**Kick-off: tethered underwater inspection crawler**

Contractors who survey quay walls, caissons and lock gates now send divers. They want a crawler that scans steel and concrete walls, or the bottom, in parallel lanes. We plan 5 a year, at a factory cost of no more than €20,000 each.

**Work**
- It carries our 800 kHz ultrasonic sensor: 80 mm across, 55 mm high, 0.3 kg, plus 0.5 kg of payload next to it. The sensor must stay dry, 300 to 500 mm off the surface, and look at a strip that the vehicle has not yet touched.
- It crawls at 5 m/min or more. Lanes lie 300 mm apart. A lane change takes three minutes at most and must not turn the vehicle, because turning twists the tether and spoils the scan.
- It holds on a vertical wall where friction is only 0.4. Weld beads and growth 40 mm high must pass underneath.
- Visibility is often nil, and the pilot still has to find the way.

**Surroundings**
- Sea water to 30 m, IP68, with silt and grit.
- In sea water it must sink, but weigh no more than 40 N.
- Two people carry it, so 35 kg in air at most. It is lowered on four slings. Packed for the van, it measures no more than 1,150 x 700 x 750 mm.

**Connections**
- Our surface case supplies 48 V, adjustable to 52 V, at up to 30 A. The vehicle may draw 700 W continuously.
- The tether is two 8 mm cables with aramid braid, one for power and one for data, 40 m long. The power pair has 0.35 ohm. The vehicle must take a tether pull of 580 N.

**Means**
We have a general machine shop, an assembly bench and a test tank. Local suppliers offer castings, forgings, mouldings, extrusions, sheet work, welding, printing, rubber, composites, circuit boards and coatings.

# The design

**What the wall asks for**

At 30 m the sea presses with 1,025 x 9.81 x 30 = 0.30 MPa. That is mild for small round housings, so sealing matters more than strength. The hard case is the wall. If the crawler weighs 31 N in water with its payload, and friction is 0.4, something must press it on with at least 78 N.

Magnets fail on concrete, and a suction skirt leaks over 40 mm of growth. I use four reversible thrusters square to the deck, one at each corner. At 28 N each they press with 112 N, so a friction of 31 / 112 = 0.28 is enough. They also steady the vehicle on its way down.

**Changing lanes without turning**

Turning on the spot is simplest, but the nose reaches 645 mm from the centre. It would sweep a circle of 1.3 m and twist the tether. Four steered wheels keep the heading, but need eight sealed drives.

I choose two crossed pairs of tracks. The long pair stands 548 mm apart between centres. The cross pair sits inside it on a carriage and is lowered when needed. That takes four track drives and one lift drive. All four modules share the same basic parts.

The cross belts ride 85 mm up. The stroke is 135 mm, so its last 50 mm raises the long belts clear of the 40 mm growth.

**The lift**

Four cylinders would need a fluid supply and a way to keep them level. Instead, four Tr12x3 screws at the corners of a 152 x 476 mm rectangle are turned by one motor through a T5 belt. The motor gives 2.7 N m, of which I allow 0.9 for belt, bushes and idlers. The rest gives 1.8 x 2π / 0.003 x 0.18 = 680 N, and I rate the lift at 650 N. The thrusters press with 112 N, and the whole vehicle in air weighs less than 300 N.

At an efficiency of 0.18 the thread locks itself, so there is no brake. Acetal forks on the two middle deck posts take the side load off the screws. At 40 rpm the carriage moves 2 mm/s.

**Tracks that live in grit**

Each module is two 4 mm plates, 40 mm apart, with a 38 mm double-toothed T10 belt between them. Windows in the inner plate let grit out and a hose in. The pulleys have a waist between two rows of teeth for the same reason. Rollers, idler and shoes are plastic and run in water.

A 15-tooth pulley at 40 rpm gives 15 x 10 x 40 / 60 = 100 mm/s. The rated 2.7 N m pulls 2.7 / 0.024 = 113 N per belt. The pair thus pulls 225 N, while the wall gives 0.4 x 112 = 45 N of grip. Grip is the limit, not torque.

The peak of 4.5 N m pulls 188 N. With belt tension I allow 400 N on the shaft. A polymer bush in the outer plate supports the shaft beyond the pulley, so it doesn't overhang its bearings.

**One sealed head for nine drives**

Tracks, lift and thrusters share one turned head with two 6800 bearings and two lip seals. That makes 45 alike a year instead of three small batches, which serves the cost aim. Geared drives close with a 44 mm tube and a cap, and thrusters with a can.

A thruster takes 0.25 N m at about 3,400 rpm, or 89 W at the shaft. Its motor lies in thermal paste in a close seat of the can, so that its heat reaches the metal.

**Keeping the sensor dry and ahead**

A fixed boom holds a canister whose axis lies about 540 mm ahead of centre, beyond the front thrusters. A joint would add a drive and a seal for a motion nobody asked for.

A polyethylene plate on the rails carries the canister 60 mm off the boom's middle, on the side away from the tether, and the lanes always step to that side. The crawler scans forwards and backs down the lane before it steps, because a step at the far end would run the cross belts over the next strip. On the middle, one belt of the lane before would already have run over 33 mm of the 80 mm that the sensor spans. The offset moves the trim by less than 0.2 N m, as the canister with its payload weighs only about 2 N in water. The canister's underside is 426 mm above the surface, and 476 mm when the cross tracks lift the vehicle.

The sensor looks through the 4 mm floor. In aluminium, half a wave at 800 kHz is 6,320 / (2 x 800,000) = 3.95 mm, so sound passes well. A gel pad couples the sensor to the floor. A scanning sonar on the upright housing finds the way in murky water. The housing's tube is 280 mm long, which puts the transducer 642 to 672 mm up. With a tube of 126 mm it would start at 488 mm, and the canister and its cable, which reach 636 mm, would hide a sector ahead.

**Weight, lift and packing**

Housings, plates and frame are aluminium 6061, nearly all anodised or painted against the sea. Stainless housings would weigh three times as much for the same walls. Zinc anodes sit on all four tracks and the canister.

Rigid PVC foam fills spare room in five track halves, on the carriage and under the deck. Sealed PVC tubes at the stern add lift. The outermost tube floods and serves as a fender, because lift so far aft would put the bow down.

The carriage's foam is two layers deep. The rods of a third would end 17 mm above the surface in a lane change. The long tube of the upright housing gives the 7 N of lift that this layer would add, and stands at mid-length, so the trim fore and aft stays as it is.

Ready to dive, the crawler is about 1,170 mm long, which is too much for the van. The float arms therefore swing up 90 degrees on the rear handle. Packed length falls to about 1,025 mm.

**Making five a year**

No piece justifies a tool. Plates and brackets are laser cut, then drilled or milled. Round parts are turned. Thruster clamps are printed in nylon, since a mould would serve only 20 a year. The propeller ducts are turned from acetal. The boom's rails are bent from 1.5 mm sheet.

Motors, belts, lead screws, bearings, seals, propellers, sonar, camera and wet-mate connectors are bought.

**Power and leads**

Rated current is 4 x 2.8 for the thrusters, 5 x 0.45 for the geared drives and 0.35 for sensors: 13.8 A, or 662 W at 48 V. With the case set to 52 V, 52 - 13.8 x 0.35 leaves 47 V at the vehicle.

Two housings in the deck hold the drivers on fused branches. Motor leads and tethers unplug. The cross drives' leads hang in loops that take up the lift's travel. A ribbed clamp on a 6 mm plate passes the tether's pull to the front frame, so the plugs carry none.

**Building and opening it**

The drives and other subassemblies are built first. The long tracks are joined by tie rods, and the carriage goes in from above. Then come the lower deck, electronics housings, lift belt, upper deck, end frames, upright housing and boom. The foam under the deck and the leads go in last.

A track opens from outside, and its pins stay on the inner plate. An electronics cup drops off downward once the foam is removed, and leaves its boards hanging from the lid.

**Check against the brief**

The tests named below come before release.

- Speed: met by calculation, 6 m/min against at least 5.
- Lane change: met by calculation for the step itself. Two strokes of 68 s and 3 s of crawling make 139 s of the 180 s allowed, with the heading kept. Backing down the lane beforehand isn't counted in this, and takes 10 s for each metre. If it counts, lanes over 4 m miss the limit and the tracks must back faster, so the buyer has to be asked.
- Growth of 40 mm: met while crawling, with 51 mm under the anodes of the long tracks. Met during a lane change, with 50 mm under the raised long belts and 142 - 135 + 50 = 57 mm under the rods that hold the carriage's foam.
- Sensor: stand-off met, 426 to 476 mm within 300 to 500 mm. It is carried in a sealed canister, which the depth test has to prove dry, and ahead of the tracks when crawling forward. The payload's mount isn't in the model yet and has to be added.
- Untouched strip: to be tested. With lanes 300 mm apart, scanned forwards and stepping away from the tether, the canister's offset leaves 60 - 33 = 27 mm between the sensor's strip and the nearest belt mark. Whether the lanes keep within it has to be tested.
- Finding the way: not shown. As drawn, the sonar's transducer starts 642 - 636 = 6 mm above the canister's cable and looks over it, but the cable's loose bend can rise by more and must be tied down. The lower part of its beam is still hidden in that sector, so how well low things show there has to be tested.
- Wall at friction 0.4: to be tested. About 14 N of grip is left for tether drag.
- Weight in sea water: to be tested. I estimate 26 N, or 31 N with payload. The limit of 40 N is only 9 N away, while the masses below differ by 35 N, so the pieces' weights and volumes must be summed, and the foam matched to them.
- Mass: to be weighed. The budget is 26.4 kg, though the pieces may add up to nearly 30 kg. Both are under 35 kg.
- Packed size: met, about 1,025 x 605 x 685 mm, within 1,150 x 700 x 750 mm.
- Depth of 30 m and IP68: to be tested, with a vacuum test before each tank dive.
- Silt and grit: to be tested, for wear of lip seals, bushes and lead screws.
- Tether pull of 580 N: to be tested on the clamp.
- Four slings: to be tested. Four pairs of eye bolts on the upper deck take them.
- Power: met at rated load, 662 W. All peaks together would draw 22.1 A, which is inside the supply's 30 A but above 700 W.
- Cost: not costed. Parts, shop hours and reel have to be added up against €20,000 before release. The shared head, tool-free processes and bought drives serve it.

Some weak spots stay open. Pulleys and top roller are small for a belt that bends both ways, so belts are wear parts. Their maker has to confirm a life, or these wheels must grow. The tracks have no brake, and only gear friction and shorted windings hold them. If power fails on a wall, the crawler drops on to its tether. Wall work therefore has to wait for a braked reel ashore, which isn't in the model yet. Rated for 580 N and delivered with the crawler, it must keep the tether taut, so that the crawler hangs instead of falling; how much pull the grip allows has to be tested. With the payload it is about 2 N m down by the head, against at least 3.5 N m that the ground run resists. The upright housing's long tube lifts its side with about 1.6 N m, against 26 x 0.124 = 3.2 N m that the cross tracks resist in a lane change.

design.py (build123d, millimetres) builds the pieces and their assembly, and ends with product, the parts list, where each made piece names the folder of its shop programs. Its other words: bodies: what moves as one, the first standing still; joins: how the copies of a body hold; joints: a tree, each at 0 in the pose drawn; stops: copies that meet at the end of a range; couples: gears, screws, belts and cables; rolls: how it runs on the floor; cables: drawn only; order: each copy with the way it comes from, and how far; show: about six seconds of the product at work; along: threaded on before the wire is fixed; yearly: how many are made in a year; spec: the ratings, loads, sizes and flows of such a product; drives: what moves each axis; tools: tool points with their payload. Part 1 of 4:

FILE: design.py
"""Tethered underwater crawler: two crossed pairs of tracks with a screw lift between them, four thrusters, a sonar and a sensor boom."""

import math
from collections import defaultdict
from itertools import groupby, pairwise
from typing import NamedTuple

from build123d import *


UP, DOWN = (0, 0, 1), (0, 0, -1)
FORE, AFT, FAR, NEAR = (1, 0, 0), (-1, 0, 0), (0, 1, 0), (0, -1, 0)
SIDES = (-1, 1)
CORNERS = [(1, -1), (1, 1), (-1, 1), (-1, -1)]
STANDING = (Align.CENTER, Align.CENTER, Align.MIN)
HANGING = (Align.CENTER, Align.CENTER, Align.MAX)

# Metric screws
PITCH = {3: 0.5, 4: 0.7, 5: 0.8, 6: 1, 8: 1.25, 10: 1.5, 11.11: 1.27}  # 11.11 is 7/16-20 UNF
TAP_DRILL = {3: 2.5, 4: 3.3, 5: 4.2, 6: 5, 8: 6.8, 10: 8.5}
CLEARANCE = {3: 3.4, 4: 4.5, 5: 5.5, 6: 6.6, 8: 9}
SUNK_HEAD = 2.24  # ISO 10642 head, in diameters
CAP_HEAD = {3: 5.5, 4: 7, 5: 8.5, 6: 10}
BUTTON_HEAD = {3: 5.7, 4: 7.6, 5: 9.5, 8: 14}
NUT = {3: (5.5, 2.4, 4), 4: (7, 3.2, 5), 5: (8, 4.7, 6.2)}  # nylon-insert nuts: across flats, height of the hexagon and in all
WASHER, WIDE_WASHER = {3: (3.2, 7, 0.5), 4: (4.3, 9, 0.8)}, {4: (4.3, 12, 1), 5: (5.3, 15, 1.2)}  # bore, diameter, thickness

# Track module: x along it, y up from the ground, z outward from the inner plate's back
LONG_TRACK_Y, CROSS_TRACK_X, CROSS_RAISED = 250, 108, 85
PLATE_T, TRACK_GAP, PLATE_BOTTOM, PLATE_END_R = 4, 40, 4, 26.5
PLATE_TOP = [(128, 125.5, 30), (99, 142, 10), (60, 142, 8), (42, 111, 22), (11, 111, 4), (9, 130, 8)]
POCKET_DEPTH, POCKET_R = 2.5, 2.5
POCKETS = [[(15, 79), (15, 28), (92, 77)], [(10, 12), (60, 12), (88, 66)], [(96, 63), (78, 12), (116, 12)], [(104, 62), (125, 24), (153, 36)],
           [(108, 70), (156, 42), (172, 68)], [(104, 78), (166, 84), (104, 112)], [(90, 83), (90, 112), (30, 86)]]
INNER_WINDOWS = [[(15, 79), (15, 28), (58, 56), (58, 78)], [(10, 12), (60, 12), (80, 56)], *POCKETS[2:5], POCKETS[6]]  # grit falls out through them, and a hose gets in
AXLE_X, AXLE_Y, KNEE_X, KNEE_R = 208, 99, 132, 13
BELT_W, BELT_CORE = 38, 2  # T10 timing belt, toothed on both faces
T10 = (10, 5.3, 3.5, 2.5)  # pitch; a tooth's root, tip and height
PULLEY_TEETH, PULLEY_D, PULLEY_GROOVE_R, PULLEY_GROOVE_AT = 15, 45.9, 2.9, 22.45
WAIST_D, WAIST_W = 32, 8  # lets mud out between the two rows of teeth
ROAD_X, ROAD_Y, ROAD_D = (-70, 0, 70), 17, 20  # the belt runs straight under them
SHOE_X, SHOE_R, SHOE_LEAD, SHOE_T = 124, 30, 12, 21  # a T10 belt may be bent on its teeth round 60 mm
SHOE_Y, SHOE_PINS = ROAD_Y - ROAD_D / 2 + SHOE_R, [(124, 16), (135, 16)]
TOP_ROLLER_Y, TOP_ROLLER_D, TOP_AXLE_D = 121, 22, 8
ROLLER_PLAY, END_PLAY = 0.2, 0.5
PIN_D, IDLER_AXLE_D, IDLER_SCREWS, TENSION_TRAVEL = 6, 18, 10, 6
SPACER_SPOTS = [(s * x, y) for s in SIDES for x, y in ((64, 131), (95, 131), (96, 73), (18, 90), (9, 41), (9, 50), (166, 93), (173, 56), (190, 75))]
POST_D, POST_FLAT, POST_FOOT, POST_FLAT_TOP, POST_SCREW_Y = 18, 7.5, 72, 144, (84, 104)
POST_X, HANGER_X = (-100, 0, 100), (-148, 0, 148)
TIE_SPOTS, TIE_D, STUD_L = [(s * x, 110) for s in SIDES for x in (166, 178)], 8, 16
FOAM_T, FOAM_R = TRACK_GAP, 6  # rigid foam sheet
TRACK_FOAM_OUTLINE = [(1, 33, 3), (150, 33, 6), (167, 48, 3), (167, 62, 8), (181, 68, 3), (177, 88, 3), (161, 87, 6), (160, 112, 3), (1, 99, 3)]
ANODE_D, ANODE_H, ANODE_SEAT, ANODE_Y = 20, 10, 6, 61

# Sealed drive, shared by tracks, lift and thrusters: z along the shaft from the mounting face
DRIVE_D, DRIVE_BORE, DRIVE_RAW_BORE, SPIGOT_D = 44, 38.2, 38, 38.1
MOUTH_BORE, MOUTH_L, COLLAR_D = 38.8, 8.5, 38.7  # the O-ring passes the screw holes unsqueezed
HEAD_BODY, HEAD_END, PILOT_D, PILOT_H, HEAD_PCD = -9, -33, 24, 3, 33
SHAFT_D, BEARING_D, BEARING_W, BEARING_Z, INNER_RING_D = 10, 19, 5, -18, 12.9  # two 6800 bearings, on k5 and in H7
SEAL_D, SEAL_Z, SEAL_W, WEB_BORE = 9, -6, 4, 17  # two lip seals 9 x 19 x 4, with grease between them
CLIP_GROOVE_D, CLIP_T = 9.6, 1  # DIN 471 ring
ADAPTER_D, ADAPTER_BORE, ADAPTER_SCREW_Z, MOTOR_Z, MOTOR_PCD = 30, 15, -28, -34, 22
GEAR_SHAFT_D, THRUSTER_SHAFT_D, MOTOR_SHAFT_L, SOCKET_D, SOCKET_END = 8, 6, 13, 14, -31
KEY_W, KEY_L, KEY_TOP, KEY_SLOT_FLOOR = 3, 10, 5.2, 3.5  # DIN 6885 B 3 x 3 x 10
CROSS_PIN_D, CROSS_PIN_L, CROSS_PIN_Z, CROSS_PIN_PLAY = 2.5, 12, -26, 0.1
GEARMOTOR_D, GEARMOTOR_L, THRUSTER_MOTOR_D, THRUSTER_MOTOR_L = 32, 100, 35, 48
DRIVE_RING, DRIVE_RING_Z, TUBE_SCREW_Z = (35, 2), -21.5, -15  # O-ring: bore, cord
TUBE_END, CAP_SPIGOT, CAP_FLANGE, CAP_RING_Z, CAP_SCREW_Z = -160, 17, 5, 12.5, 6
LIFT_TUBE_END, LIFT_CAP_H, LIFT_CAP_FLAT = -144, 16, 20
LIFT_CAP_CHAMBER, LIFT_CAP_POCKET = (18, -13.5), (28, 9)  # diameter, floor
TRACK_SHAFT_END, TRACK_SHAFT_FLAT = 49.5, 3.8
STUB_D, STUB_FROM, STUB_END, STUB_FLAT = 8, 7, 34.5, 3.3
CABLE_D, LEAD_D = 8, 6
PORT, PORT_HEAD, PORT_STEM, POTTED = 10, 16, 12, 4.5  # M10 x 1.5 cable penetrators
PORT_HEX, NOSE_D, NOSE_TOP, PLUG_D, PLUG_FROM, PLUG_TOP = (14, 6), 12, 14, 15, 7, 26  # wet-mate sockets on the same thread, and their plugs

# Decks and lift
DECK_Z, DECK_T, DECK_GAP, WHITE_T = 237, 6, 18, 4
DECK_TOP = DECK_Z + DECK_T
WHITE_Z = DECK_TOP + DECK_GAP
WHITE_TOP = WHITE_Z + WHITE_T
HORN_Y = 186
DECK_OUTLINE = [(106, HORN_Y, 6), (192, HORN_Y, 3), (190, 210, 25), (165, 233, 40), (110, 256, 40)]
WHITE_OUTLINE = [(98, 212, 12), (132, 215, 8), (134, 236, 8), (102, 240, 12), (88, 252, 10), (68, 247, 20)]
BIG_WINDOW = [(-62, 106, 12), (62, 106, 12), (62, 211, 12), (-62, 211, 12)]
SMALL_WINDOW = [(-66, 78, 4), (-26, 44, 6), (27, 44, 6), (27, 78, 6)]
REAR_WINDOW = [(-86, -38, 3), (-68, -16, 8), (-68, 16, 8), (-86, 38, 3)]
CABLE_WINDOW = [(-66, 104, 6), (-43, 104, 6), (-43, 150, 20), (-20, 190, 6), (-66, 190, 6)]
LOOP_SPOT, LOOP_HOLE = (56, 179), (59, 183, 20)  # where a cross track's lead rises through the deck; x, y and diameter of the far one's hole
EAR_SPOT, EDGE_SPOT, SPACER_D = (124, 226), (58, 222), 8
LIFT_X, LIFT_Y, LIFT_TRAVEL, SCREW_D, SCREW_LEAD = 76, 238, 135, 12, 3
BUSH_WALL, BUSH_FLANGE, LIFT_BUSH_L = 1, 1, 6
FRAME_T, NUT_H, NUT_SCREWS = 5, 16, (7, 16)
FRAME_Z = DECK_Z - BUSH_FLANGE - FRAME_T
FRAME_OUTLINE = [(110, 228, 6), (89, 228, 3), (89, 248, 8), (62, 248, 8), (56, 230, 6)]
FRAME_OPENING = [(90, 40, 8), (73, 57, 8), (73, 200, 12)]
GUIDE_SHOE, GUIDE_SHOE_PAST, GUIDE_SHOE_PLAY, GUIDE_SHOE_SCREW = (40, 36, 16), 3, 0.2, (12, -24)
HOME_SPOT, HOME_SIZE, HOME_SCREW, MAGNET_SPOT, MAGNET = (78, -174), (23, 14, 6), (7, 3), (82, -177), (8, 5)
CARRIAGE_FOAM, FOAM_NOTCH_R = (74, 106, 170), 12  # from and to in x, and half its length
DECK_FOAM_OUTLINE = [(71, 110, 3), (18, 131, 0), (-25, 168, 3), (-71, 168, 3)]  # its far half
UPPER_FOAM_OUTLINE = [(71, -96, 3), (71, 96, 3), (18, 131, 0), (-36, 168, 3), (-71, 168, 3), (-71, -51, 3), (12, -51, FOAM_R), (12, -96, 0)]
FOAM_GAP, FOAM_LAYERS, CARRIAGE_FOAM_ROD, DECK_FOAM_ROD, FOAM_ROD_L = 2, 3, (90, 75), (45, 45), 134
STEP_BLOCK, STEP_SCREWS = (26, 19, 20), 17
STEP_TOP = FRAME_Z - NUT_H - LIFT_TRAVEL - BUSH_FLANGE
LIFT_MOTOR_X, LIFT_LEAD_Y, LIFT_IDLER, LIFT_IDLER_D = -45, 69, (-12, 28), 32  # a T5 belt may be bent on its back round 30 mm
T5 = (5, 2.65, 1.8, 1.2)
LIFT_TEETH, LIFT_PULLEY_D, LIFT_BELT_W, LIFT_BELT_CORE, LIFT_BELT_Z, LIFT_HUB_D, LIFT_HUB_Z = 20, 31, 10, 1, 6, 22, 3
TOP_PLATE_T, TOP_PLATE_SCREW = 5, (-32, 15)
TOP_PLATE_OUTLINE = [(-58, 11, 9), (-22, 28, 15), (-18, 37, 6), (5, 37, 8), (5, 19, 6), (-5, 12, 10)]
PAD_SPOT, PAD_SIZE, EYE_SPACING = (76, 87), (84, 22, 3), 55

# End frames, thrusters and floats
BRACKET_T, HANDLE, HANDLE_D, HANDLE_BOSS_R = 5, (180, 329), 25, 14
HOOP, HOOP_D, HOOP_BORE = (225, 267), 80, 62.4
BRACKET_OUTLINE = [(160, 219, 3), (204, 219, 12), (240, 198, 15), (240, 160, 8), (259, 160, 8), (259, 250, 0),
                   (248, 298, 0), (188, 340, 0), (170, 338, 0), (146, 302, 10), (146, 246, 4), (160, 240, 3)]
BRACKET_WINDOWS = [[(190, 317), (194, 292), (224, 310)], [(173, 314), (155, 294), (183, 276)], [(153, 286), (153, 249), (182, 266)]]
BLOCK_X, BLOCK_SIZE, BLOCK_TOP_SCREWS, BLOCK_SIDE_SCREWS = 160, (40, 14, 18), (7, 23), (15, 33)
RUNG_X, RUNG_Z, RUNG_PITCH, RUNG_D, RUNG_WALL, HANDLE_WALL, PLUG_FLANGE = 250, 194, 23, 20, 1, 1.5, 2
SPAN = 2 * (HORN_Y - BRACKET_T)
POD_X, POD_Y, POD_Z = 288, 188, 146
CAN_D, CAN_DOME, CAN_TOP, CAN_FLOOR, CAN_NECK = 50, -82, -104, -90, -19
CAN_SEAT, CAN_SEAT_LEAD, CAN_SEAT_PLAY = (-68, -48), 1.5, 0.3  # the motor's case lies here in thermal paste, and gives its heat to the water
CAN_RECESS_D, CAN_RECESS_ENDS = 45, (-84, -35)  # takes weight out of the wall on both sides of the seat
RING_D, RING_T, RING_HUB_D, SPOKE_W, DUCT_PCD = 106, 5, 46, 11, 92
DUCT_D, DUCT_BORE, DUCT_H, PROPELLER_D = 100, 84, 50, 80
DUCT_FLUTE_D, DUCT_FLUTE_AT, DUCT_FLUTE_L = 6, 52, 16
CLAMP_D, CLAMP_H, LUG_T, LUG_H, PINCH_Y, PINCH_Z, EAR_T, SLIT = 56, 58, 8, 66, 34, 16, 6, 2
ARM_Y, ARM_T, ARM_DROOP, ARM_BOSS_R, ARM_BORE, ARM_HOLES = 78, 8, 16, 17, HANDLE_D + 0.2, range(212, 345, 11)
ARM_SWING, STOP_R, STOP_LUG, STOP_PIN, COLLAR_PIN = 90, 22.5, (28, 8), (6, 24), (4, 32)  # the arms fold up for transport only
DRAG_WASHER, DRAG_SQUEEZE = (ARM_BORE, 2 * ARM_BOSS_R, 2), 0.25  # rubber
ARM_OUTLINE = [(0, -8, 0), (150, -8, 100), (270, -14, 100), (357, -13, 6), (357, 12, 6), (270, 12, 100), (0, 8, 0)]
FLOAT_SPOTS, FLOAT_LUGS, STAY_SPOT, STAY_D = [(234, -60), (321, -60)], (212, 344), (183, -51), 10
FLOAT_D, FLOAT_WALL, FLOAT_L, FLOAT_RING_R, FLOAT_LIP_D, FLOAT_LIP = 70, 5, 364, 43, 72, 4
FLOAT_STEP_D, FLOAT_STEP, FLOAT_TIP, STUB_TIP, FLOAT_SPIGOT = 62, 5, (34, 58), (36, 20), 12
FLOAT_CENTRE_D, DRAIN_D, DRAIN_PITCH, AIR_HOLE_D = 4, 8, 165, 5
ANCHOR_T, ANCHOR_DROOP, ANCHOR_BOSS_R, GRIP_X, GRIP_SIZE, GRIP_SCREWS, GRIP_PITCH, GRIP_RIB = 6, 11, 12, 48, (60, 34, 12), 32, 16, 0.5
CAMERA_SIZE, CAMERA_SEAT = (34, 28, 18), (-10, 17)  # behind the near brace

# Pressure housings
HOUSING_D, HOUSING_BORE, FLANGE_D, FLANGE_T, FLANGE_PCD, LID_T, LID_SPIGOT, LID_RECESS = 92, 84, 110, 5, 101, 8, 9, 64
HOUSING_RING = (80, 2.5)  # O-ring: bore, cord
PORT_WALL = 10  # the thread that a penetrator finds
CUP_SPOT, CUP_D, CUP_DEPTH, CUP_FLOOR, CUP_FLANGE_D, CUP_PCD, CUP_BOSS_D = (18, 131), 89, 114, 4, 106, 98, 20
NODE_SPIGOT = DECK_T + LID_SPIGOT
PORT_CENTRE, PORT_PITCH = (0, -4), 23
STANDOFF_PCD, LONG_STANDOFF, SHORT_STANDOFF, TRAY_T, BOARD_D, BOARD_T = 71, 45, 25, 2, 80, 1.6
BOARD_SCREW_FREE = 7.5  # the circle round each of a node board's screws that has no copper on any layer
BOARD_PLUG_H = 18  # a mated XT30 with its solder cups, the tallest plug on a node board
DRIVER_SIZE, INTERFACE_SIZE, PROBE_SIZE = (18, 12, 32), (44, 44, 24), (8, 12, 3)
BRANCH_X, BRANCH_Y, SIGNAL_Y = range(-22, 23, 11), -19, -1  # the drivers' sockets on a node board
SOCKETS = {"48 V in": (-33, 5), "48 V on": (-25, 10), "bus": (25, 10), "tower": (33, 4)}
TOWER_Y, TOWER_FOOT_H, TOWER_H, TOWER_BOLT_ANGLES = -228, 57, 280, (30, 60, 90, 210, 240, 270)  # so tall that the sonar looks over the canister
TOWER_RECESS = (87, 13, TOWER_H - 13)  # diameter, from, to: takes weight out of the wall
FOOT_W, FOOT_FLANGE, FOOT_WEB, FOOT_SCREW_X, FOOT_SCREW_Y = 32, 8, (22, 31), 45, 7
FOOT_OUTLINE = [(18, 0, 0), (51, 0, 0), (51, FOOT_FLANGE, 1), (FOOT_WEB[1], FOOT_FLANGE, 6.5), (FOOT_WEB[1], TOWER_FOOT_H, 0), (FOOT_WEB[0], TOWER_FOOT_H, 0), (FOOT_WEB[0], 30, 20)]
TOWER_LUG, TOWER_LUG_T, TOWER_LUG_LINE, TOWER_LUG_PITCH = 20, 3, 14, 10
SONAR_RING, SONAR_GROOVE_DEPTH = (20, 2.5), 1.9  # a face seal, squeezed by a quarter
SONAR_D, SONAR_H, BAND_Z, BAND_W = 52, 67, 10, 7

# Boom: x along it and z up, from the middle of the post's underside
BOOM_ROOT, BOOM_RISE = (91, 300), 3
BOOM_POST, POST_PILOT_HOLE = (34, 77, 178), (5, 168)
BOOM_FOOT_W, BOOM_WALL, BOOM_WALL_H, BOOM_WALL_SCREWS, BOOM_HEEL, BOOM_TOE, RELIEF_R = 32, 12, 44, (18, 35), 42, 98, 6.5
HEEL_SCREW, TOE_SCREW, TOE_SPACER = (48, 10), (74, 9), (83, 26)
SHEET_T, WIDE_LEG, NARROW_LEG, WIDE_LINE, NARROW_LINE = 1.5, 32, 20, 17, 12.5
SLOT_L, SLOT_W, SLOT_PITCH = 28, 5.5, 44
RAIL_Z, RAIL_FROM, RAIL_TO, RAIL_SLOTS, CROSS_ROD_X, CROSS_ROD_L = 153, -26, 370, 9, 286, 130
RAIL_Y = BOOM_POST[1] / 2 + SHEET_T
UPRIGHT_X, UPRIGHT_L, UPRIGHT_SCREW_Z, RAIL_SCREW_X = -25, 124, (16, 60, 104), 8
UPRIGHT_SCREW_X = UPRIGHT_X + WIDE_LINE
GUSSET_OUTLINE = [(-25, 2, 3), (12, 2, 6), (12, 122, 22), (62, 122, 6), (62, 150, 3), (-25, 150, 3)]
TAB_OUTLINE, TAB_EYE = [(18, -12, 5), (18, 12, 5), (-14, 18, 25), (-42, 60, 6), (-46, 0, 20), (-30, -12, 10)], (-37, 41)
BRACE, BRACE_WALL, BRACE_END = 15, 1.5, 7
CANISTER_X, CANISTER_Z, CANISTER_D, CANISTER_BORE, CANISTER_H, CANISTER_FLANGE_D, CANISTER_PCD, CANISTER_LID_T = 458, 223, 116, 112, 121, 134, 124, 4
CANISTER_RING, CONNECTOR_SPOT = (108, 2.5), (37, -5)
WINDOW_D, WINDOW_T, RIM_PCD = 81, 4, 96  # the thin middle of the floor is half a wave thick at 800 kHz and lets the sound through
SENSOR_D, SENSOR_H, SENSOR_LUG, PAD_T, PAD_SQUEEZE = 80, 55, (10, 3), 1.2, 0.2
SADDLE_W, SADDLE_T, SADDLE_FROM, SADDLE_TO, SADDLE_ROD_Y, SADDLE_ROD_Z, SADDLE_ROD_L, SADDLE_SCREW_X = 164, 33, 25, 76, 73, (8, 25), 210, (55, 69)
CANISTER_Y, SADDLE_PLATE_T, SADDLE_RAIL_X = -60, 10, (96, 116)  # off the boom's middle, so that the sensor looks past the belt mark of the lane before
SADDLE_PLATE_OUTLINE = [(-44, -70, 8), (-44, 66, 8), (-78, 124, 8), (-126, 124, 8), (-126, -9, 8), (-80, -70, 8)]  # from the canister's axis
GUIDE_H, GUIDE_LEGS, GUIDE_T = 40, (26, 22), 2


# Holes and profiles


def frame(origin, z=UP, x=None):
    """A place with its z axis along z."""
    return Location(Plane(origin, x_dir=x or (FAR if abs(Vector(z).X) > 0.99 else Vector(FORE) - Vector(z) * Vector(z).X), z_dir=z))


def polar(r, degrees, z=0):
    return (r * math.cos(math.radians(degrees)), r * math.sin(math.radians(degrees)), z)


def circle_of(pcd, count, z=0, start=0):
    return [polar(pcd / 2, start + 360 * k / count, z) for k in range(count)]


class Drilled(NamedTuple):
    """A hole from the point at; depth is that of its full diameter."""

    at: tuple
    along: tuple
    d: float
    depth: float
    blind: bool = False
    tap: float = 0
    thread: float = 0
    sink: float = 0
    ream: bool = False

    @property
    def mouth(self):
        return frame(self.at, -Vector(self.along))

    @property
    def point(self):
        return self.d / 2 / math.tan(math.radians(59))


def plain(d, spots, along, depth, **more):
    return [Drilled(at, along, d, depth, **more) for at in spots]


def clear(m, spots, along, depth):
    return plain(CLEARANCE[m], spots, along, depth)


def sunk(m, spots, along, depth, deeper=0):
    return plain(CLEARANCE[m], spots, along, depth, sink=SUNK_HEAD * m + 2 * deeper)


def tapped(m, spots, along, thread):
    return plain(TAP_DRILL[m], spots, along, thread + 2.5 * PITCH[m], blind=True, tap=m, thread=thread)


def tapped_through(m, spots, along, depth):
    return plain(TAP_DRILL[m], spots, along, depth, tap=m, thread=depth)


def radial(kind, m, d, z, angles, depth, **more):
    return [kind(m, [polar(d / 2, a, z)], polar(-1, a), depth, **more)[0] for a in angles]


def both_ends(m, spots, length, thread):
    return tapped(m, [(x, y, 0) for x, y in spots], UP, thread) + tapped(m, [(x, y, length) for x, y in spots], DOWN, thread)


def level(spots, z):
    return [(x, y, z) for x, y, *_ in spots]


def mirrored(x, y):
    return [(sx * x, sy * y) for sx, sy in CORNERS]


def section(*runs):
    """The half section of a round piece from runs of (diameter, z); a third number is the radius of an arc that ends there."""
    outer, inner = runs if len(runs) > 1 else (runs[0], [(0, runs[0][0][1]), (0, runs[0][-1][1])])
    with BuildSketch(Plane.XZ) as sketch:
        with BuildLine():
            for a, b in [*pairwise(outer), *pairwise(inner), (outer[0], inner[0][:2]), (outer[-1], inner[-1][:2])]:
                ends = (a[0] / 2, a[1]), (b[0] / 2, b[1])
                if len(b) > 2:
                    RadiusArc(*ends, -b[2])
                elif math.dist(*ends) > 1e-6:
                    Line(*ends)
        make_face()
    return sketch.sketch


def stepped(start, *steps, c=0.5, bore=False):
    """A run of (diameter, z) through steps of (diameter, end), with a chamfer c on each edge that stands out."""
    way, run, z = -1 if bore else 1, [], start
    for k, (d, end) in enumerate(steps):
        below, above = (way * (d - steps[j][0]) if 0 <= j < len(steps) else math.inf for j in (k - 1, k + 1))
        c0, c1 = (min(c, rise / 4) if rise > 0 and d else 0 for rise in (below, above))
        run += [(d - 2 * way * c0, z), (d, z + c0)] if c0 else [(d, z)]
        run += [(d, end - c1), (d - 2 * way * c1, end)] if c1 else [(d, end)]
        z = end
    return run


def ring_groove(ring, z):
    """(root diameter, from, to) of a groove that its O-ring fills to three quarters."""
    bore, cord = ring
    return bore, z - 0.68 * cord, z + 0.68 * cord


def groove(root, z0, z1, outside):
    revolve(section([(outside + 1, z0), (outside + 1, z1)], [(root, z0), (root, z1)]), Axis.Z, mode=Mode.SUBTRACT)


def recess(d, z0, z1):
    revolve(section([(d, z0), (d, z1)]), Axis.Z, mode=Mode.SUBTRACT)


def drill(holes):
    for _, alike in groupby(holes, key=lambda hole: hole[2:]):
        alike = list(alike)
        h = alike[0]
        mouth = h.tap or h.d
        run = [(0, -h.depth - h.point), (h.d, -h.depth)] if h.blind else [(mouth, -h.depth)]
        run += [(h.d, -h.thread), (mouth, -h.thread)] if h.blind and h.tap else []
        run += [(mouth, (mouth - h.sink) / 2), (h.sink, 0)] if h.sink else [(mouth, 0)]
        with BuildPart(mode=Mode.PRIVATE) as bit:
            revolve(section(run), Axis.Z)
        with Locations(*[hole.mouth for hole in alike]):
            add(bit.part, mode=Mode.SUBTRACT)


def rounded(corners, r=0):
    """An outline through corners (x, y), each rounded by its third number or by r."""
    spots, ends = [Vector(c[0], c[1]) for c in corners], []
    with BuildSketch() as sketch:
        with BuildLine():
            for k, spot in enumerate(spots):
                radius = corners[k][2] if len(corners[k]) > 2 else r
                back, on = (spots[k - 1] - spot).normalized(), (spots[(k + 1) % len(spots)] - spot).normalized()
                half = math.acos(back.dot(on)) / 2
                ends.append([spot + way * (radius / math.tan(half)) for way in (back, on)])
                if radius:
                    ThreePointArc(ends[-1][0], spot + (back + on).normalized() * (radius / math.sin(half) - radius), ends[-1][1])
            for (_, a), (b, _) in pairwise(ends + ends[:1]):
                Line(a, b)
        make_face()
    face = sketch.sketch.face()
    return face if face.normal_at().Z > 0 else -face


def flipped(corners, sx=1, sy=1):
    return [(sx * x, sy * y, *r) for x, y, *r in corners][:: sx * sy]


def all_round(quarter):
    return quarter + flipped(quarter, -1, 1) + flipped(quarter, -1, -1) + flipped(quarter, 1, -1)


class BeltRun:
    """The middle line of a belt round wheels (x, y, r), anticlockwise; r is negative for a wheel on its back."""

    def __init__(self, wheels, pitch):
        self.wheels, self.legs, self.length = wheels, [], 0
        spans = []
        for a, b in pairwise(wheels + wheels[:1]):
            apart, growth = math.dist(a[:2], b[:2]), b[2] - a[2]
            spans.append((math.atan2(b[1] - a[1], b[0] - a[0]) - math.asin(growth / apart), math.sqrt(apart**2 - growth**2)))
        for k, wheel in enumerate(wheels):
            heading, (leaving, straight) = spans[k - 1][0], spans[k]
            wrap = (math.copysign(1, wheel[2]) * (leaving - heading)) % math.tau * abs(wheel[2])
            self.legs.append((self.length, heading, wrap))
            self.length += wrap + straight
        self.teeth = round(self.length / pitch)
        self.pitch = self.length / self.teeth
        self.first = (1.5 * math.pi - spans[-1][0]) % math.tau * wheels[0][2]  # a tooth lies on the -x side of the first wheel

    def spot(self, s, inward=0):
        s %= self.length
        (x, y, r), (start, heading, wrap) = [pair for pair in zip(self.wheels, self.legs) if pair[1][0] <= s][-1]
        heading, straight = heading + min(s - start, wrap) / r, max(s - start - wrap, 0)
        return (x + (r - inward) * math.sin(heading) + straight * math.cos(heading), y - (r - inward) * math.cos(heading) + straight * math.sin(heading))

    def clock(self, k):
        """The angle at which a tooth lies on wheel k."""
        start, _, wrap = self.legs[k]
        x, y = self.spot(self.first + round((start + wrap / 2 - self.first) / self.pitch) * self.pitch)
        return math.degrees(math.atan2(y - self.wheels[k][1], x - self.wheels[k][0]))

    def toothed(self, tooth, core, side):
        _, root, tip, height = tooth
        flanks = ((-root / 2, 0), (-tip / 2, height), (tip / 2, height), (root / 2, 0))
        return [self.spot(self.first + k * self.pitch + ds, side * (core / 2 + h)) for k in range(self.teeth) for ds, h in flanks]


ON_PULLEY, ON_TEETH = (PULLEY_D + BELT_CORE) / 2, BELT_CORE / 2 + T10[3]
ON_SHOE, ON_TOP_ROLLER = SHOE_R + ON_TEETH, -TOP_ROLLER_D / 2 - ON_TEETH
TRACK_RUN = BeltRun([(-AXLE_X, AXLE_Y, ON_PULLEY), (-SHOE_X, SHOE_Y, ON_SHOE), (SHOE_X, SHOE_Y, ON_SHOE), (AXLE_X, AXLE_Y, ON_PULLEY), (0, TOP_ROLLER_Y, ON_TOP_ROLLER)], T10[0])
ON_LIFT_PULLEY, ON_LIFT_IDLER = (LIFT_PULLEY_D + LIFT_BELT_CORE) / 2, -(LIFT_IDLER_D + LIFT_BELT_CORE) / 2
LIFT_SPOTS = [(-LIFT_X, -LIFT_Y), (LIFT_X, -LIFT_Y), (LIFT_X, LIFT_Y), (-LIFT_X, LIFT_Y)]
IDLER_SPOTS = [(LIFT_IDLER[0], s * LIFT_IDLER[1]) for s in SIDES]
LIFT_RUN = BeltRun([(LIFT_MOTOR_X, 0, ON_LIFT_PULLEY), (*IDLER_SPOTS[0], ON_LIFT_IDLER), *[(*spot, ON_LIFT_PULLEY) for spot in LIFT_SPOTS], (*IDLER_SPOTS[1], ON_LIFT_IDLER)], T5[0])


# Track module: hand is 1 with the drive at -x, and -1 on the far track, whose drive thus lies at the stern like the near one's

AXLE_SPOTS = [(x, ROAD_Y) for x in ROAD_X]
PIN_SPOTS = SPACER_SPOTS + AXLE_SPOTS + [(s * x, y) for s in SIDES for x, y in SHOE_PINS]
DRIVE_SCREWS = circle_of(HEAD_PCD, 4, start=45)
STEP_SCREW_Y = STEP_TOP - STEP_BLOCK[2] / 2
BUSH_D = STUB_D + 2 * BUSH_WALL


def track_plate(hand):
    """Both ends ramp up from the knees to the pulleys; an idler slot lies at the end without the drive."""
    run, rise = AXLE_X - KNEE_X, AXLE_Y - PLATE_BOTTOM - KNEE_R
    ramp = math.atan2(rise, run) - math.asin((PLATE_END_R - KNEE_R) / math.hypot(run, rise))
    half = [(KNEE_X + KNEE_R * math.tan(ramp / 2), PLATE_BOTTOM, KNEE_R), (AXLE_X + PLATE_END_R / math.tan(ramp / 2), AXLE_Y + PLATE_END_R, PLATE_END_R), *PLATE_TOP]
    with BuildSketch() as sketch:
        add(rounded(half + flipped(half, -1)))
        with Locations((hand * AXLE_X, AXLE_Y)):
            SlotCenterToCenter(IDLER_SCREWS + TENSION_TRAVEL, CLEARANCE[3], mode=Mode.SUBTRACT)
    return sketch.sketch


def pocket_faces(pockets):
    return [rounded(flipped(corners, s), POCKET_R) for s in SIDES for corners in pockets]


OUTER_PIN_HOLES = sunk(3, level(PIN_SPOTS + TIE_SPOTS, PLATE_T), DOWN, PLATE_T)
OUTER_TOP_HOLE = clear(4, [(0, TOP_ROLLER_Y, PLATE_T)], DOWN, PLATE_T)


def outer_plate_holes(hand):
    return OUTER_PIN_HOLES + OUTER_TOP_HOLE + plain(BUSH_D, [(-hand * AXLE_X, AXLE_Y, PLATE_T)], DOWN, PLATE_T, ream=True)


def make_outer_plate(hand=1):
    with BuildPart() as plate:
        extrude(track_plate(hand), PLATE_T)
        extrude([Pos(0, 0, PLATE_T) * face for face in pocket_faces(POCKETS)], POCKET_DEPTH, dir=DOWN, mode=Mode.SUBTRACT)
        drill(outer_plate_holes(hand))
    return plate.part


def make_far_outer_plate():
    return make_outer_plate(-1)


def post_holes(stations):
    return sunk(4, [(x, y, PLATE_T) for x in stations for y in POST_SCREW_Y], DOWN, PLATE_T)


def inner_drive_holes(hand):
    return sunk(3, [(x - hand * AXLE_X, y + AXLE_Y, PLATE_T) for x, y, _ in DRIVE_SCREWS], DOWN, PLATE_T)


INNER_PIN_HOLES = sunk(3, level(PIN_SPOTS, 0), UP, PLATE_T)
INNER_TOP_HOLE = sunk(4, [(0, TOP_ROLLER_Y, 0)], UP, PLATE_T)
INNER_STEP_HOLES = sunk(3, [(s * LIFT_X + t * STEP_SCREWS / 2, STEP_SCREW_Y, PLATE_T) for s in SIDES for t in SIDES], DOWN, PLATE_T)
INNER_TIE_HOLES = sunk(3, level(TIE_SPOTS, 0), UP, PLATE_T)
INNER_ANODE_HOLE = tapped_through(4, [(0, ANODE_Y, 0)], UP, PLATE_T)


def inner_plate_holes(hand):
    return INNER_PIN_HOLES + INNER_TOP_HOLE + INNER_TIE_HOLES + INNER_ANODE_HOLE + inner_drive_holes(hand) + INNER_STEP_HOLES + post_holes(sorted({*POST_X, *HANGER_X}))


def make_inner_plate(hand=1):
    """One hole pattern serves the long and the cross tracks."""
    with BuildPart() as plate:
        extrude(track_plate(hand), PLATE_T)
        extrude(pocket_faces(INNER_WINDOWS), PLATE_T, dir=UP, mode=Mode.SUBTRACT)
        with Locations((-hand * AXLE_X, AXLE_Y, PLATE_T)):
            Hole((PILOT_D + 0.2) / 2)
        drill(inner_plate_holes(hand))
    return plate.part


def make_far_inner_plate():
    return make_inner_plate(-1)


def turned(*runs, holes=(), grooves=(), recesses=()):
    """A round piece from its outside and its bore, with grooves, recesses in the bore and holes."""
    with BuildPart() as piece:
        revolve(section(*runs), Axis.Z)
        for ring in grooves:
            groove(*ring, max(d for d, *_ in runs[0]))
        for ring in recesses:
            recess(*ring)
        drill(holes)
    return piece.part


def sleeve(d, bore, length, c=0.5):
    return stepped(0, (d, length), c=c), [(bore, 0), (bore, length)]


PIN_OUT, PIN_HOLES = stepped(0, (PIN_D, TRACK_GAP), c=0.3), both_ends(3, [(0, 0)], TRACK_GAP, 7.5)
TOP_AXLE_OUT, TOP_AXLE_HOLES = stepped(0, (TOP_AXLE_D, TRACK_GAP), c=0.3), both_ends(4, [(0, 0)], TRACK_GAP, 9.5)
IDLER_SCREW_SPOTS = [(s * IDLER_SCREWS / 2, 0) for s in SIDES]
IDLER_AXLE_OUT, IDLER_AXLE_HOLES = stepped(0, (IDLER_AXLE_D, TRACK_GAP)), both_ends(3, IDLER_SCREW_SPOTS, TRACK_GAP, 7.5)
ROLLER_L = TRACK_GAP - 2 * END_PLAY
ROAD_ROLLER = sleeve(ROAD_D, PIN_D + ROLLER_PLAY, ROLLER_L)
TOP_ROLLER = sleeve(TOP_ROLLER_D, TOP_AXLE_D + ROLLER_PLAY, ROLLER_L)


def make_track_pin():
    """Spacer between the plates, axle of a road roller, or one of the two that carry a shoe."""
    return turned(PIN_OUT, holes=PIN_HOLES)


def make_top_axle():
    return turned(TOP_AXLE_OUT, holes=TOP_AXLE_HOLES)


def make_idler_axle():
    return turned(IDLER_AXLE_OUT, holes=IDLER_AXLE_HOLES)


def make_road_roller():
    return turned(*ROAD_ROLLER)


def make_top_roller():
    return turned(*TOP_ROLLER)


SHOE_HOLES = plain(PIN_D + ROLLER_PLAY, [(x - SHOE_X, y - SHOE_Y, ROLLER_L) for x, y in SHOE_PINS], DOWN, ROLLER_L)


def make_belt_shoe():
    """Leads the belt from the ground up the ramp; water lubricates it. The origin is the middle of its arc."""
    wrap = TRACK_RUN.legs[2][2] / ON_SHOE
    knee = Vector(SHOE_R * math.tan(wrap / 2), -SHOE_R)
    toe = knee + Vector(polar(knee.X + SHOE_LEAD, math.degrees(wrap)))
    with BuildPart() as shoe:
        with BuildSketch():
            add(rounded([(-SHOE_LEAD, -SHOE_R, 6), (knee.X, knee.Y, SHOE_R), (toe.X, toe.Y, 3), (toe.X - 5, SHOE_T - SHOE_R, 3), (-SHOE_LEAD, SHOE_T - SHOE_R, 3)]))
        extrude(amount=ROLLER_L)
        drill(SHOE_HOLES)
    return shoe.part


PULLEY_OUT = stepped(0, (PULLEY_D, ROLLER_L))
WAIST = (WAIST_D, (ROLLER_L - WAIST_W) / 2, (ROLLER_L + WAIST_W) / 2)
DRIVE_PULLEY_IN = stepped(0, (SEAL_D, ROLLER_L), bore=True)
IDLER_PULLEY_IN = stepped(0, (IDLER_AXLE_D + ROLLER_PLAY, ROLLER_L), bore=True)
DRIVE_PULLEY_HOLES = radial(tapped_through, 5, WAIST_D, ROLLER_L / 2, [180], WAIST_D / 2 - 2.5)


def track_pulley(bore, holes=()):
    with BuildPart() as pulley:
        revolve(section(PULLEY_OUT, bore), Axis.Z)
        groove(*WAIST, PULLEY_D)
        with PolarLocations(PULLEY_GROOVE_AT, PULLEY_TEETH, start_angle=180):
            Cylinder(PULLEY_GROOVE_R, ROLLER_L, align=STANDING, mode=Mode.SUBTRACT)
        drill(holes)
    return pulley.part


def make_drive_pulley():
    return track_pulley(DRIVE_PULLEY_IN, DRIVE_PULLEY_HOLES)


def make_idler_pulley():
    return track_pulley(IDLER_PULLEY_IN)


def make_track_belt():
    with BuildPart() as belt:
        with BuildSketch():
            Polygon(*TRACK_RUN.toothed(T10, BELT_CORE, -1), align=None)
            Polygon(*TRACK_RUN.toothed(T10, BELT_CORE, 1), align=None, mode=Mode.SUBTRACT)
        extrude(amount=BELT_W)
    return belt.part


TRACK_FOAM_HOLES = plain(PIN_D + ROLLER_PLAY, [(x, y, FOAM_T) for x, y in SPACER_SPOTS if 0 < x < KNEE_X and y < AXLE_Y], DOWN, FOAM_T)


def make_track_float():
    """Sits on four pins in one half of a track, shut in between the plates; the ground run and its rollers lie open below it."""
    with BuildPart() as block:
        extrude(rounded(TRACK_FOAM_OUTLINE), FOAM_T)
        drill(TRACK_FOAM_HOLES)
    return block.part


POST_L, HANGER_L = DECK_Z - POST_FOOT, FRAME_Z - CROSS_RAISED - POST_FOOT
POST_FLAT_L = POST_FLAT_TOP - POST_FOOT
POST_SIDE_HOLES = tapped(4, [(POST_FLAT, 0, y - POST_FOOT) for y in POST_SCREW_Y], AFT, 9.5)


def post_top_hole(length):
    return tapped(6, [(0, 0, length)], DOWN, 13)


def post(length):
    """Its flat lies on the back of an inner track plate."""
    with BuildPart() as piece:
        revolve(section(stepped(0, (POST_D, length))), Axis.Z)
        with Locations((POST_FLAT, 0, 0)):
            Box(POST_D, POST_D, POST_FLAT_L, align=(Align.MIN, Align.CENTER, Align.MIN), mode=Mode.SUBTRACT)
        drill(POST_SIDE_HOLES + post_top_hole(length))
    return piece.part


def make_deck_post():
    return post(POST_L)


def make_carriage_post():
    return post(HANGER_L)


TIE_L = 2 * LONG_TRACK_Y
TIE_HOLES = both_ends(3, [(0, 0)], TIE_L, 7.5)


def make_tie_rod():
    return turned([(TIE_D, 0), (TIE_D, TIE_L)], holes=TIE_HOLES)


# Sealed drive

TUBE_SCREW_ANGLES, ADAPTER_SCREW_ANGLES, SUNK_ON_ROUND = (30, 150, 270), (90, 270), 0.4
BEARING_TOP = BEARING_Z + 2 * BEARING_W


def drive_spigot(length):
    """(diameter, distance from the shoulder) of what enters a drive tube or a thruster can."""
    return [(COLLAR_D, 0), (COLLAR_D, MOUTH_L - 1), (SPIGOT_D, MOUTH_L), (SPIGOT_D, length - 0.5), (SPIGOT_D - 1, length)]


HEAD_OUT = [(d, HEAD_BODY - z) for d, z in drive_spigot(HEAD_BODY - HEAD_END)[::-1]] + stepped(HEAD_BODY, (DRIVE_D, 0), (PILOT_D, PILOT_H))
HEAD_IN = stepped(HEAD_END, (ADAPTER_D, BEARING_Z), (BEARING_D, BEARING_TOP), (WEB_BORE, SEAL_Z), (BEARING_D, PILOT_H), bore=True)
HEAD_GROOVE = ring_groove(DRIVE_RING, DRIVE_RING_Z)
HEAD_ADAPTER_HOLES = radial(sunk, 3, SPIGOT_D, ADAPTER_SCREW_Z, ADAPTER_SCREW_ANGLES, 5, deeper=SUNK_ON_ROUND)
HEAD_HOLES = tapped(3, DRIVE_SCREWS, DOWN, 7) + radial(tapped, 3, COLLAR_D, TUBE_SCREW_Z, TUBE_SCREW_ANGLES, 4.5) + HEAD_ADAPTER_HOLES


def make_drive_head():
    """Carries seals and bearings; no screw hole reaches from the water to the dry side."""
    return turned(HEAD_OUT, HEAD_IN, holes=HEAD_HOLES, grooves=[HEAD_GROOVE])


MOTOR_SCREWS = circle_of(MOTOR_PCD, 4, start=45)
ADAPTER_OUT = stepped(MOTOR_Z, (ADAPTER_D - 0.05, BEARING_Z))
ADAPTER_IN = stepped(MOTOR_Z, (ADAPTER_BORE, BEARING_Z), c=0.3, bore=True)
ADAPTER_WALL = (ADAPTER_D - ADAPTER_BORE) / 2 + 1
ADAPTER_MOTOR_HOLES = sunk(3, level(MOTOR_SCREWS, BEARING_Z), DOWN, BEARING_Z - MOTOR_Z)
ADAPTER_HOLES = ADAPTER_MOTOR_HOLES + radial(tapped_through, 3, ADAPTER_D, ADAPTER_SCREW_Z, ADAPTER_SCREW_ANGLES, ADAPTER_WALL) + radial(clear, 3, ADAPTER_D, CROSS_PIN_Z, [0, 180], ADAPTER_WALL)


def make_motor_adapter():
    """Centres the motor and shuts the bearings in; a thruster's cross pin is driven in and out through its side holes."""
    return turned(ADAPTER_OUT, ADAPTER_IN, holes=ADAPTER_HOLES)


CLIP_GROOVE = (CLIP_GROOVE_D, BEARING_TOP, BEARING_TOP + CLIP_T + 0.1)
SOCKET_DEPTH = MOTOR_Z + MOTOR_SHAFT_L + 1 - SOCKET_END
KEYED_SOCKET, PINNED_SOCKET = (plain(d, [(0, 0, SOCKET_END)], UP, SOCKET_DEPTH, blind=True, ream=True) for d in (GEAR_SHAFT_D, THRUSTER_SHAFT_D))
SOCKET_PIN_HOLE = plain(CROSS_PIN_D + CROSS_PIN_PLAY, [(SOCKET_D / 2, 0, CROSS_PIN_Z)], AFT, SOCKET_D)
LAND_D = SEAL_D - 0.02  # plunge ground; the bearings pass over it untouched


def shaft_run(shoulder, end):
    """Socket, bearing seat, seal land and end, each thinner than the last."""
    return stepped(SOCKET_END, (SOCKET_D, BEARING_Z), (SHAFT_D, SEAL_Z), (LAND_D, shoulder), (STUB_D - 0.02, end))


PULLEY_MIDDLE = PLATE_T + TRACK_GAP / 2
TRACK_SHAFT_OUT, STUB_SHAFT_OUT = shaft_run(PULLEY_MIDDLE + ROLLER_L / 2, TRACK_SHAFT_END), shaft_run(STUB_FROM, STUB_END)
TRACK_SHAFT_TIP, STUB_SHAFT_TIP = (tapped(4, [(0, 0, end)], DOWN, 9) for end in (TRACK_SHAFT_END, STUB_END))
TRACK_SHAFT_FLAT_SPAN, STUB_FLAT_SPAN = (PULLEY_MIDDLE - 5, PULLEY_MIDDLE + 5), (STUB_FROM, STUB_FROM + 16)


def drive_shaft(outside, tip, flat, span, keyed):
    """A gearmotor's key lies in a slot through the wall of the socket; a thruster's motor is cross-pinned."""
    with BuildPart() as shaft:
        revolve(section(outside), Axis.Z)
        groove(*CLIP_GROOVE, SHAFT_D)
        with Locations((flat, 0, span[0])):
            Box(SHAFT_D, SHAFT_D, span[1] - span[0], align=(Align.MIN, Align.CENTER, Align.MIN), mode=Mode.SUBTRACT)
        if keyed:
            with BuildSketch(Plane.YZ.offset(KEY_SLOT_FLOOR)):
                with Locations((0, SOCKET_END)):
                    SlotCenterToCenter(2 * KEY_L, KEY_W, rotation=90)
            extrude(amount=SOCKET_D, mode=Mode.SUBTRACT)
        drill((KEYED_SOCKET if keyed else PINNED_SOCKET + SOCKET_PIN_HOLE) + tip)
    return shaft.part


def make_track_shaft():
    return drive_shaft(TRACK_SHAFT_OUT, TRACK_SHAFT_TIP, TRACK_SHAFT_FLAT, TRACK_SHAFT_FLAT_SPAN, keyed=True)


def make_lift_shaft():
    return drive_shaft(STUB_SHAFT_OUT, STUB_SHAFT_TIP, STUB_FLAT, STUB_FLAT_SPAN, keyed=True)


def make_stub_shaft():
    """Carries a propeller."""
    return drive_shaft(STUB_SHAFT_OUT, STUB_SHAFT_TIP, STUB_FLAT, STUB_FLAT_SPAN, keyed=False)


MOUTH = [(MOUTH_BORE + 1, 0), (MOUTH_BORE, 1), (MOUTH_BORE, MOUTH_L), (DRIVE_BORE, MOUTH_L + 1)]  # diameter, depth
HEAD_MOUTH = [(d, HEAD_BODY - depth) for d, depth in MOUTH[::-1]]
TUBE_HEAD_HOLES = radial(sunk, 3, DRIVE_D, TUBE_SCREW_Z, TUBE_SCREW_ANGLES, 4, deeper=SUNK_ON_ROUND)


def tube_seats(end):
    """How far a drive tube is bored from its cap's end and from its head's."""
    return {-1: end + CAP_SPIGOT + 3, 1: HEAD_END - 3}


def tube_runs(end):
    low, high = tube_seats(end).values()
    return stepped(end, (DRIVE_D, HEAD_BODY), c=0.3), [*[(d, end + depth) for d, depth in MOUTH], (DRIVE_BORE, low - 1), (DRIVE_RAW_BORE, low), (DRIVE_RAW_BORE, high), (DRIVE_BORE, high + 1), *HEAD_MOUTH]


def tube_cap_holes(end):
    return radial(sunk, 3, DRIVE_D, end + CAP_SCREW_Z, TUBE_SCREW_ANGLES, 4, deeper=SUNK_ON_ROUND)


def make_drive_tube(end=TUBE_END):
    return turned(*tube_runs(end), holes=TUBE_HEAD_HOLES + tube_cap_holes(end))


def make_lift_tube():
    return make_drive_tube(LIFT_TUBE_END)


CAP_OUT = stepped(-CAP_FLANGE, (DRIVE_D, 0)) + drive_spigot(CAP_SPIGOT)
CAP_GROOVE = ring_groove(DRIVE_RING, CAP_RING_Z)
CAP_PORT = tapped_through(PORT, [(0, 0, CAP_SPIGOT)], DOWN, CAP_SPIGOT + CAP_FLANGE)
CAP_HOLES = radial(tapped, 3, COLLAR_D, CAP_SCREW_Z, TUBE_SCREW_ANGLES, 4.5)


def make_drive_cap():
    return turned(CAP_OUT, holes=CAP_PORT + CAP_HOLES, grooves=[CAP_GROOVE])


LIFT_CAP_OUT = stepped(-LIFT_CAP_H, (DRIVE_D, 0)) + drive_spigot(CAP_SPIGOT)
LIFT_CAP_IN = [(0, LIFT_CAP_CHAMBER[1]), LIFT_CAP_CHAMBER, (LIFT_CAP_CHAMBER[0], LIFT_CAP_POCKET[1]), LIFT_CAP_POCKET, (LIFT_CAP_POCKET[0], CAP_SPIGOT)]
LIFT_CAP_PORT = tapped_through(PORT, [(0, LIFT_CAP_FLAT, -LIFT_CAP_H / 2)], NEAR, PORT_STEM + 1)


def make_lift_cap():
    """Takes the encoder, and lets the lead out sideways: its blank end lies no lower than the track drives."""
    with BuildPart() as cap:
        revolve(section(LIFT_CAP_OUT, [(0, -LIFT_CAP_H), *LIFT_CAP_IN]), Axis.Z)
        groove(*CAP_GROOVE, DRIVE_D)
        with Locations((0, LIFT_CAP_FLAT, 0)):
            Box(DRIVE_D, DRIVE_D, LIFT_CAP_H, align=(Align.CENTER, Align.MIN, Align.MAX), mode=Mode.SUBTRACT)
        drill(LIFT_CAP_PORT + CAP_HOLES)
    return cap.part


# Thruster

CAN_DOME_R = CAN_DOME - CAN_TOP - 4
CAN_OUT = [(CAN_D - 2 * CAN_DOME_R, CAN_TOP), (CAN_D, CAN_TOP + CAN_DOME_R, CAN_DOME_R), (CAN_D, CAN_NECK - 4), (DRIVE_D, CAN_NECK - 1), (DRIVE_D, HEAD_BODY)]
CAN_SEAT_D = THRUSTER_MOTOR_D + CAN_SEAT_PLAY
CAN_IN = [(0, CAN_FLOOR), (CAN_SEAT_D, CAN_FLOOR), (CAN_SEAT_D, CAN_SEAT[1] - CAN_SEAT_LEAD), (DRIVE_BORE, CAN_SEAT[1]), *HEAD_MOUTH]
CAN_RECESSES = [(CAN_RECESS_D, *sorted(span)) for span in zip(CAN_RECESS_ENDS, CAN_SEAT)]
CAN_PORT = tapped_through(PORT, [(0, 0, CAN_TOP)], UP, CAN_FLOOR - CAN_TOP)


def cupped(bore, bottom):
    return [(0, bottom), *bore]


def make_thruster_can():
    return turned(CAN_OUT, cupped(CAN_IN, CAN_TOP), holes=CAN_PORT + TUBE_HEAD_HOLES, recesses=CAN_RECESSES)


DUCT_SCREWS = circle_of(DUCT_PCD, 6, start=30)
RING_HUB_HOLES = sunk(3, level(DRIVE_SCREWS, RING_T), DOWN, RING_T)
RING_RIM_HOLES = sunk(3, DUCT_SCREWS, UP, RING_T)

def make_spoked_ring():
    with BuildPart() as ring:
        with BuildSketch(mode=Mode.PRIVATE) as windows:
            Circle(DUCT_BORE / 2)
            Circle(RING_HUB_D / 2, mode=Mode.SUBTRACT)
            with PolarLocations(DUCT_BORE / 4, 3, start_angle=60):
                Rectangle(DUCT_BORE / 2 + 2, SPOKE_W, mode=Mode.SUBTRACT)
            fillet(windows.vertices(), 4)
        with BuildSketch():
            Circle(RING_D / 2)
            Circle((PILOT_D + 0.2) / 2, mode=Mode.SUBTRACT)
            add(windows.sketch, mode=Mode.SUBTRACT)
        extrude(amount=RING_T)
        drill(RING_HUB_HOLES + RING_RIM_HOLES)
    return ring.part


DUCT_OUT = [(DUCT_D - 1, 0), (DUCT_D, 0.5), (DUCT_D, DUCT_H - 2), (DUCT_D - 4, DUCT_H, 2)]
DUCT_IN = [(DUCT_BORE, 0), (DUCT_BORE, DUCT_H - 18), (DUCT_BORE + 8, DUCT_H)]  # flares to the outlet
DUCT_HOLES = tapped(3, DUCT_SCREWS, UP, 9)
DUCT_FLUTES = circle_of(2 * DUCT_FLUTE_AT, len(DUCT_SCREWS), start=30)


def make_duct():
    """A short flute in the outside lies under each screw."""
    with BuildPart() as duct:
        revolve(section(DUCT_OUT, DUCT_IN), Axis.Z)
        with Locations(*DUCT_FLUTES):
            Cylinder(DUCT_FLUTE_D / 2, DUCT_FLUTE_L, align=STANDING, mode=Mode.SUBTRACT)
        drill(DUCT_HOLES)
    return duct.part


LUG_FACE = POD_Y - HORN_Y
CLAMP_LUG_HOLES = clear(5, [(RUNG_X - POD_X, LUG_FACE - LUG_T, k * RUNG_PITCH) for k in (-1, 0, 1)], FAR, LUG_T)
CLAMP_PINCH_HOLES = clear(3, [(EAR_T, PINCH_Y, s * PINCH_Z) for s in SIDES], AFT, 2 * EAR_T)


def make_thruster_clamp():
    """A slit sleeve with a lug; turned over, it fits each of the four corners."""
    with BuildPart() as clamp:
        with BuildSketch(Plane.XZ.offset(-LUG_FACE)):
            with Locations((RUNG_X - POD_X + 3, 0)):
                RectangleRounded(24, LUG_H, 4)
        extrude(amount=LUG_T)
        Cylinder(CLAMP_D / 2, CLAMP_H)
        with BuildSketch(Plane.YZ):
            with Locations((PINCH_Y - 4, 0)):
                RectangleRounded(20, CLAMP_H - 8, 3)
        extrude(amount=EAR_T, both=True)
        Hole((CAN_D + 0.1) / 2)
        with Locations((0, PINCH_Y, 0)):
            Box(SLIT, PINCH_Y, LUG_H, mode=Mode.SUBTRACT)
        drill(CLAMP_LUG_HOLES + CLAMP_PINCH_HOLES)
    return clamp.part


# Decks and lift

CUP_SPOTS = [(CUP_SPOT[0], s * CUP_SPOT[1]) for s in SIDES]
NODE_LID_SCREWS, CUP_SCREWS = circle_of(CUP_PCD, 4, start=22.5), circle_of(CUP_PCD, 4, start=67.5)
EAR_SPOTS, PAD_SPOTS = mirrored(*EAR_SPOT) + mirrored(*EDGE_SPOT), mirrored(*PAD_SPOT)
EYE_SPOTS = [(x, y + s * EYE_SPACING / 2) for x, y in PAD_SPOTS for s in SIDES]
HEEL_SPOTS, TOE_SPOTS, TOE_SPACER_SPOTS = ([(x, s * y) for s in SIDES] for x, y in (HEEL_SCREW, TOE_SCREW, TOE_SPACER))
TOWER_SPOTS = [(x, TOWER_Y + y) for x, y in mirrored(FOOT_SCREW_X, FOOT_SCREW_Y)]
SPACED_SPOTS = EAR_SPOTS + PAD_SPOTS + HEEL_SPOTS + TOE_SPACER_SPOTS + TOWER_SPOTS
TOP_PLATE_SPOTS = [(TOP_PLATE_SCREW[0], s * TOP_PLATE_SCREW[1]) for s in SIDES]
HOME_SCREWS = [(s * HOME_SCREW[0], HOME_SCREW[1]) for s in SIDES]
DECK_FOAM_RODS = [(DECK_FOAM_ROD[0], s * DECK_FOAM_ROD[1]) for s in SIDES]
DECK_SPACER_HOLES = sunk(4, level(SPACED_SPOTS, 0), UP, DECK_T)
DECK_POST_HOLES = sunk(6, [(x, s * (LONG_TRACK_Y - POST_FLAT), DECK_T) for s in SIDES for x in POST_X], DOWN, DECK_T)
DECK_DRIVE_HOLES = sunk(3, [(LIFT_MOTOR_X + x, y, DECK_T) for x, y, _ in DRIVE_SCREWS], DOWN, DECK_T)
DECK_BLOCK_HOLES = clear(5, [(x, y, DECK_T) for at in BLOCK_TOP_SCREWS for x, y in mirrored(BLOCK_X + at, HORN_Y + BLOCK_SIZE[1] / 2)], DOWN, DECK_T)
DECK_HOLES = (DECK_POST_HOLES + DECK_DRIVE_HOLES + DECK_BLOCK_HOLES + plain(BUSH_D, level(LIFT_SPOTS, DECK_T), DOWN, DECK_T, ream=True)
              + DECK_SPACER_HOLES + tapped_through(4, level(DECK_FOAM_RODS, DECK_T), DOWN, DECK_T)
              + tapped_through(3, [(HOME_SPOT[0] + x, HOME_SPOT[1] + y, DECK_T) for x, y in HOME_SCREWS], DOWN, DECK_T)
              + tapped_through(3, [(cx + x, cy + y, DECK_T) for cx, cy in CUP_SPOTS for x, y, _ in NODE_LID_SCREWS + CUP_SCREWS], DOWN, DECK_T))


def idler_slots():
    """The idlers slide along these to tension the lift belt."""
    with Locations(*IDLER_SPOTS):
        SlotCenterToCenter(TENSION_TRAVEL, CLEARANCE[4], mode=Mode.SUBTRACT)


def make_black_deck():
    with BuildPart() as deck:
        with BuildSketch():
            add(rounded(all_round(DECK_OUTLINE)))
            add([rounded(flipped(window, 1, s)) for window in (SMALL_WINDOW, CABLE_WINDOW) for s in SIDES], mode=Mode.SUBTRACT)
            with Locations(*CUP_SPOTS):
                Circle((HOUSING_BORE + 2) / 2, mode=Mode.SUBTRACT)
            with Locations(LOOP_HOLE[:2]):
                Circle(LOOP_HOLE[2] / 2, mode=Mode.SUBTRACT)
            with Locations((LIFT_MOTOR_X, 0)):
                Circle((PILOT_D + 0.2) / 2, mode=Mode.SUBTRACT)
            idler_slots()
        extrude(amount=DECK_T)
        drill(DECK_HOLES)
    return deck.part


WHITE_TOE_HOLES = sunk(4, level(TOE_SPOTS, 0), UP, WHITE_T)
WHITE_HOLES = (clear(4, level(SPACED_SPOTS, WHITE_T), DOWN, WHITE_T) + WHITE_TOE_HOLES + clear(5, level(EYE_SPOTS, WHITE_T), DOWN, WHITE_T)
               + tapped_through(3, level(TOP_PLATE_SPOTS, WHITE_T), DOWN, WHITE_T))


def make_white_deck():
    with BuildPart() as deck:
        with BuildSketch():
            add(rounded(all_round(WHITE_OUTLINE)))
            add([rounded(REAR_WINDOW), *[rounded(flipped(window, 1, s)) for window in (SMALL_WINDOW, BIG_WINDOW) for s in SIDES]], mode=Mode.SUBTRACT)
            with Locations(*LIFT_SPOTS):
                Circle((STUB_D + 1) / 2, mode=Mode.SUBTRACT)
            with Locations((LIFT_MOTOR_X, 0)):
                Circle((BUSH_D + 1) / 2, mode=Mode.SUBTRACT)
            idler_slots()
        extrude(amount=WHITE_T)
        drill(WHITE_HOLES)
    return deck.part


DECK_SPACER_OUT, DECK_SPACER_THREAD = stepped(0, (SPACER_D, DECK_GAP), c=0.3), tapped_through(4, [(0, 0, DECK_GAP)], DOWN, DECK_GAP)
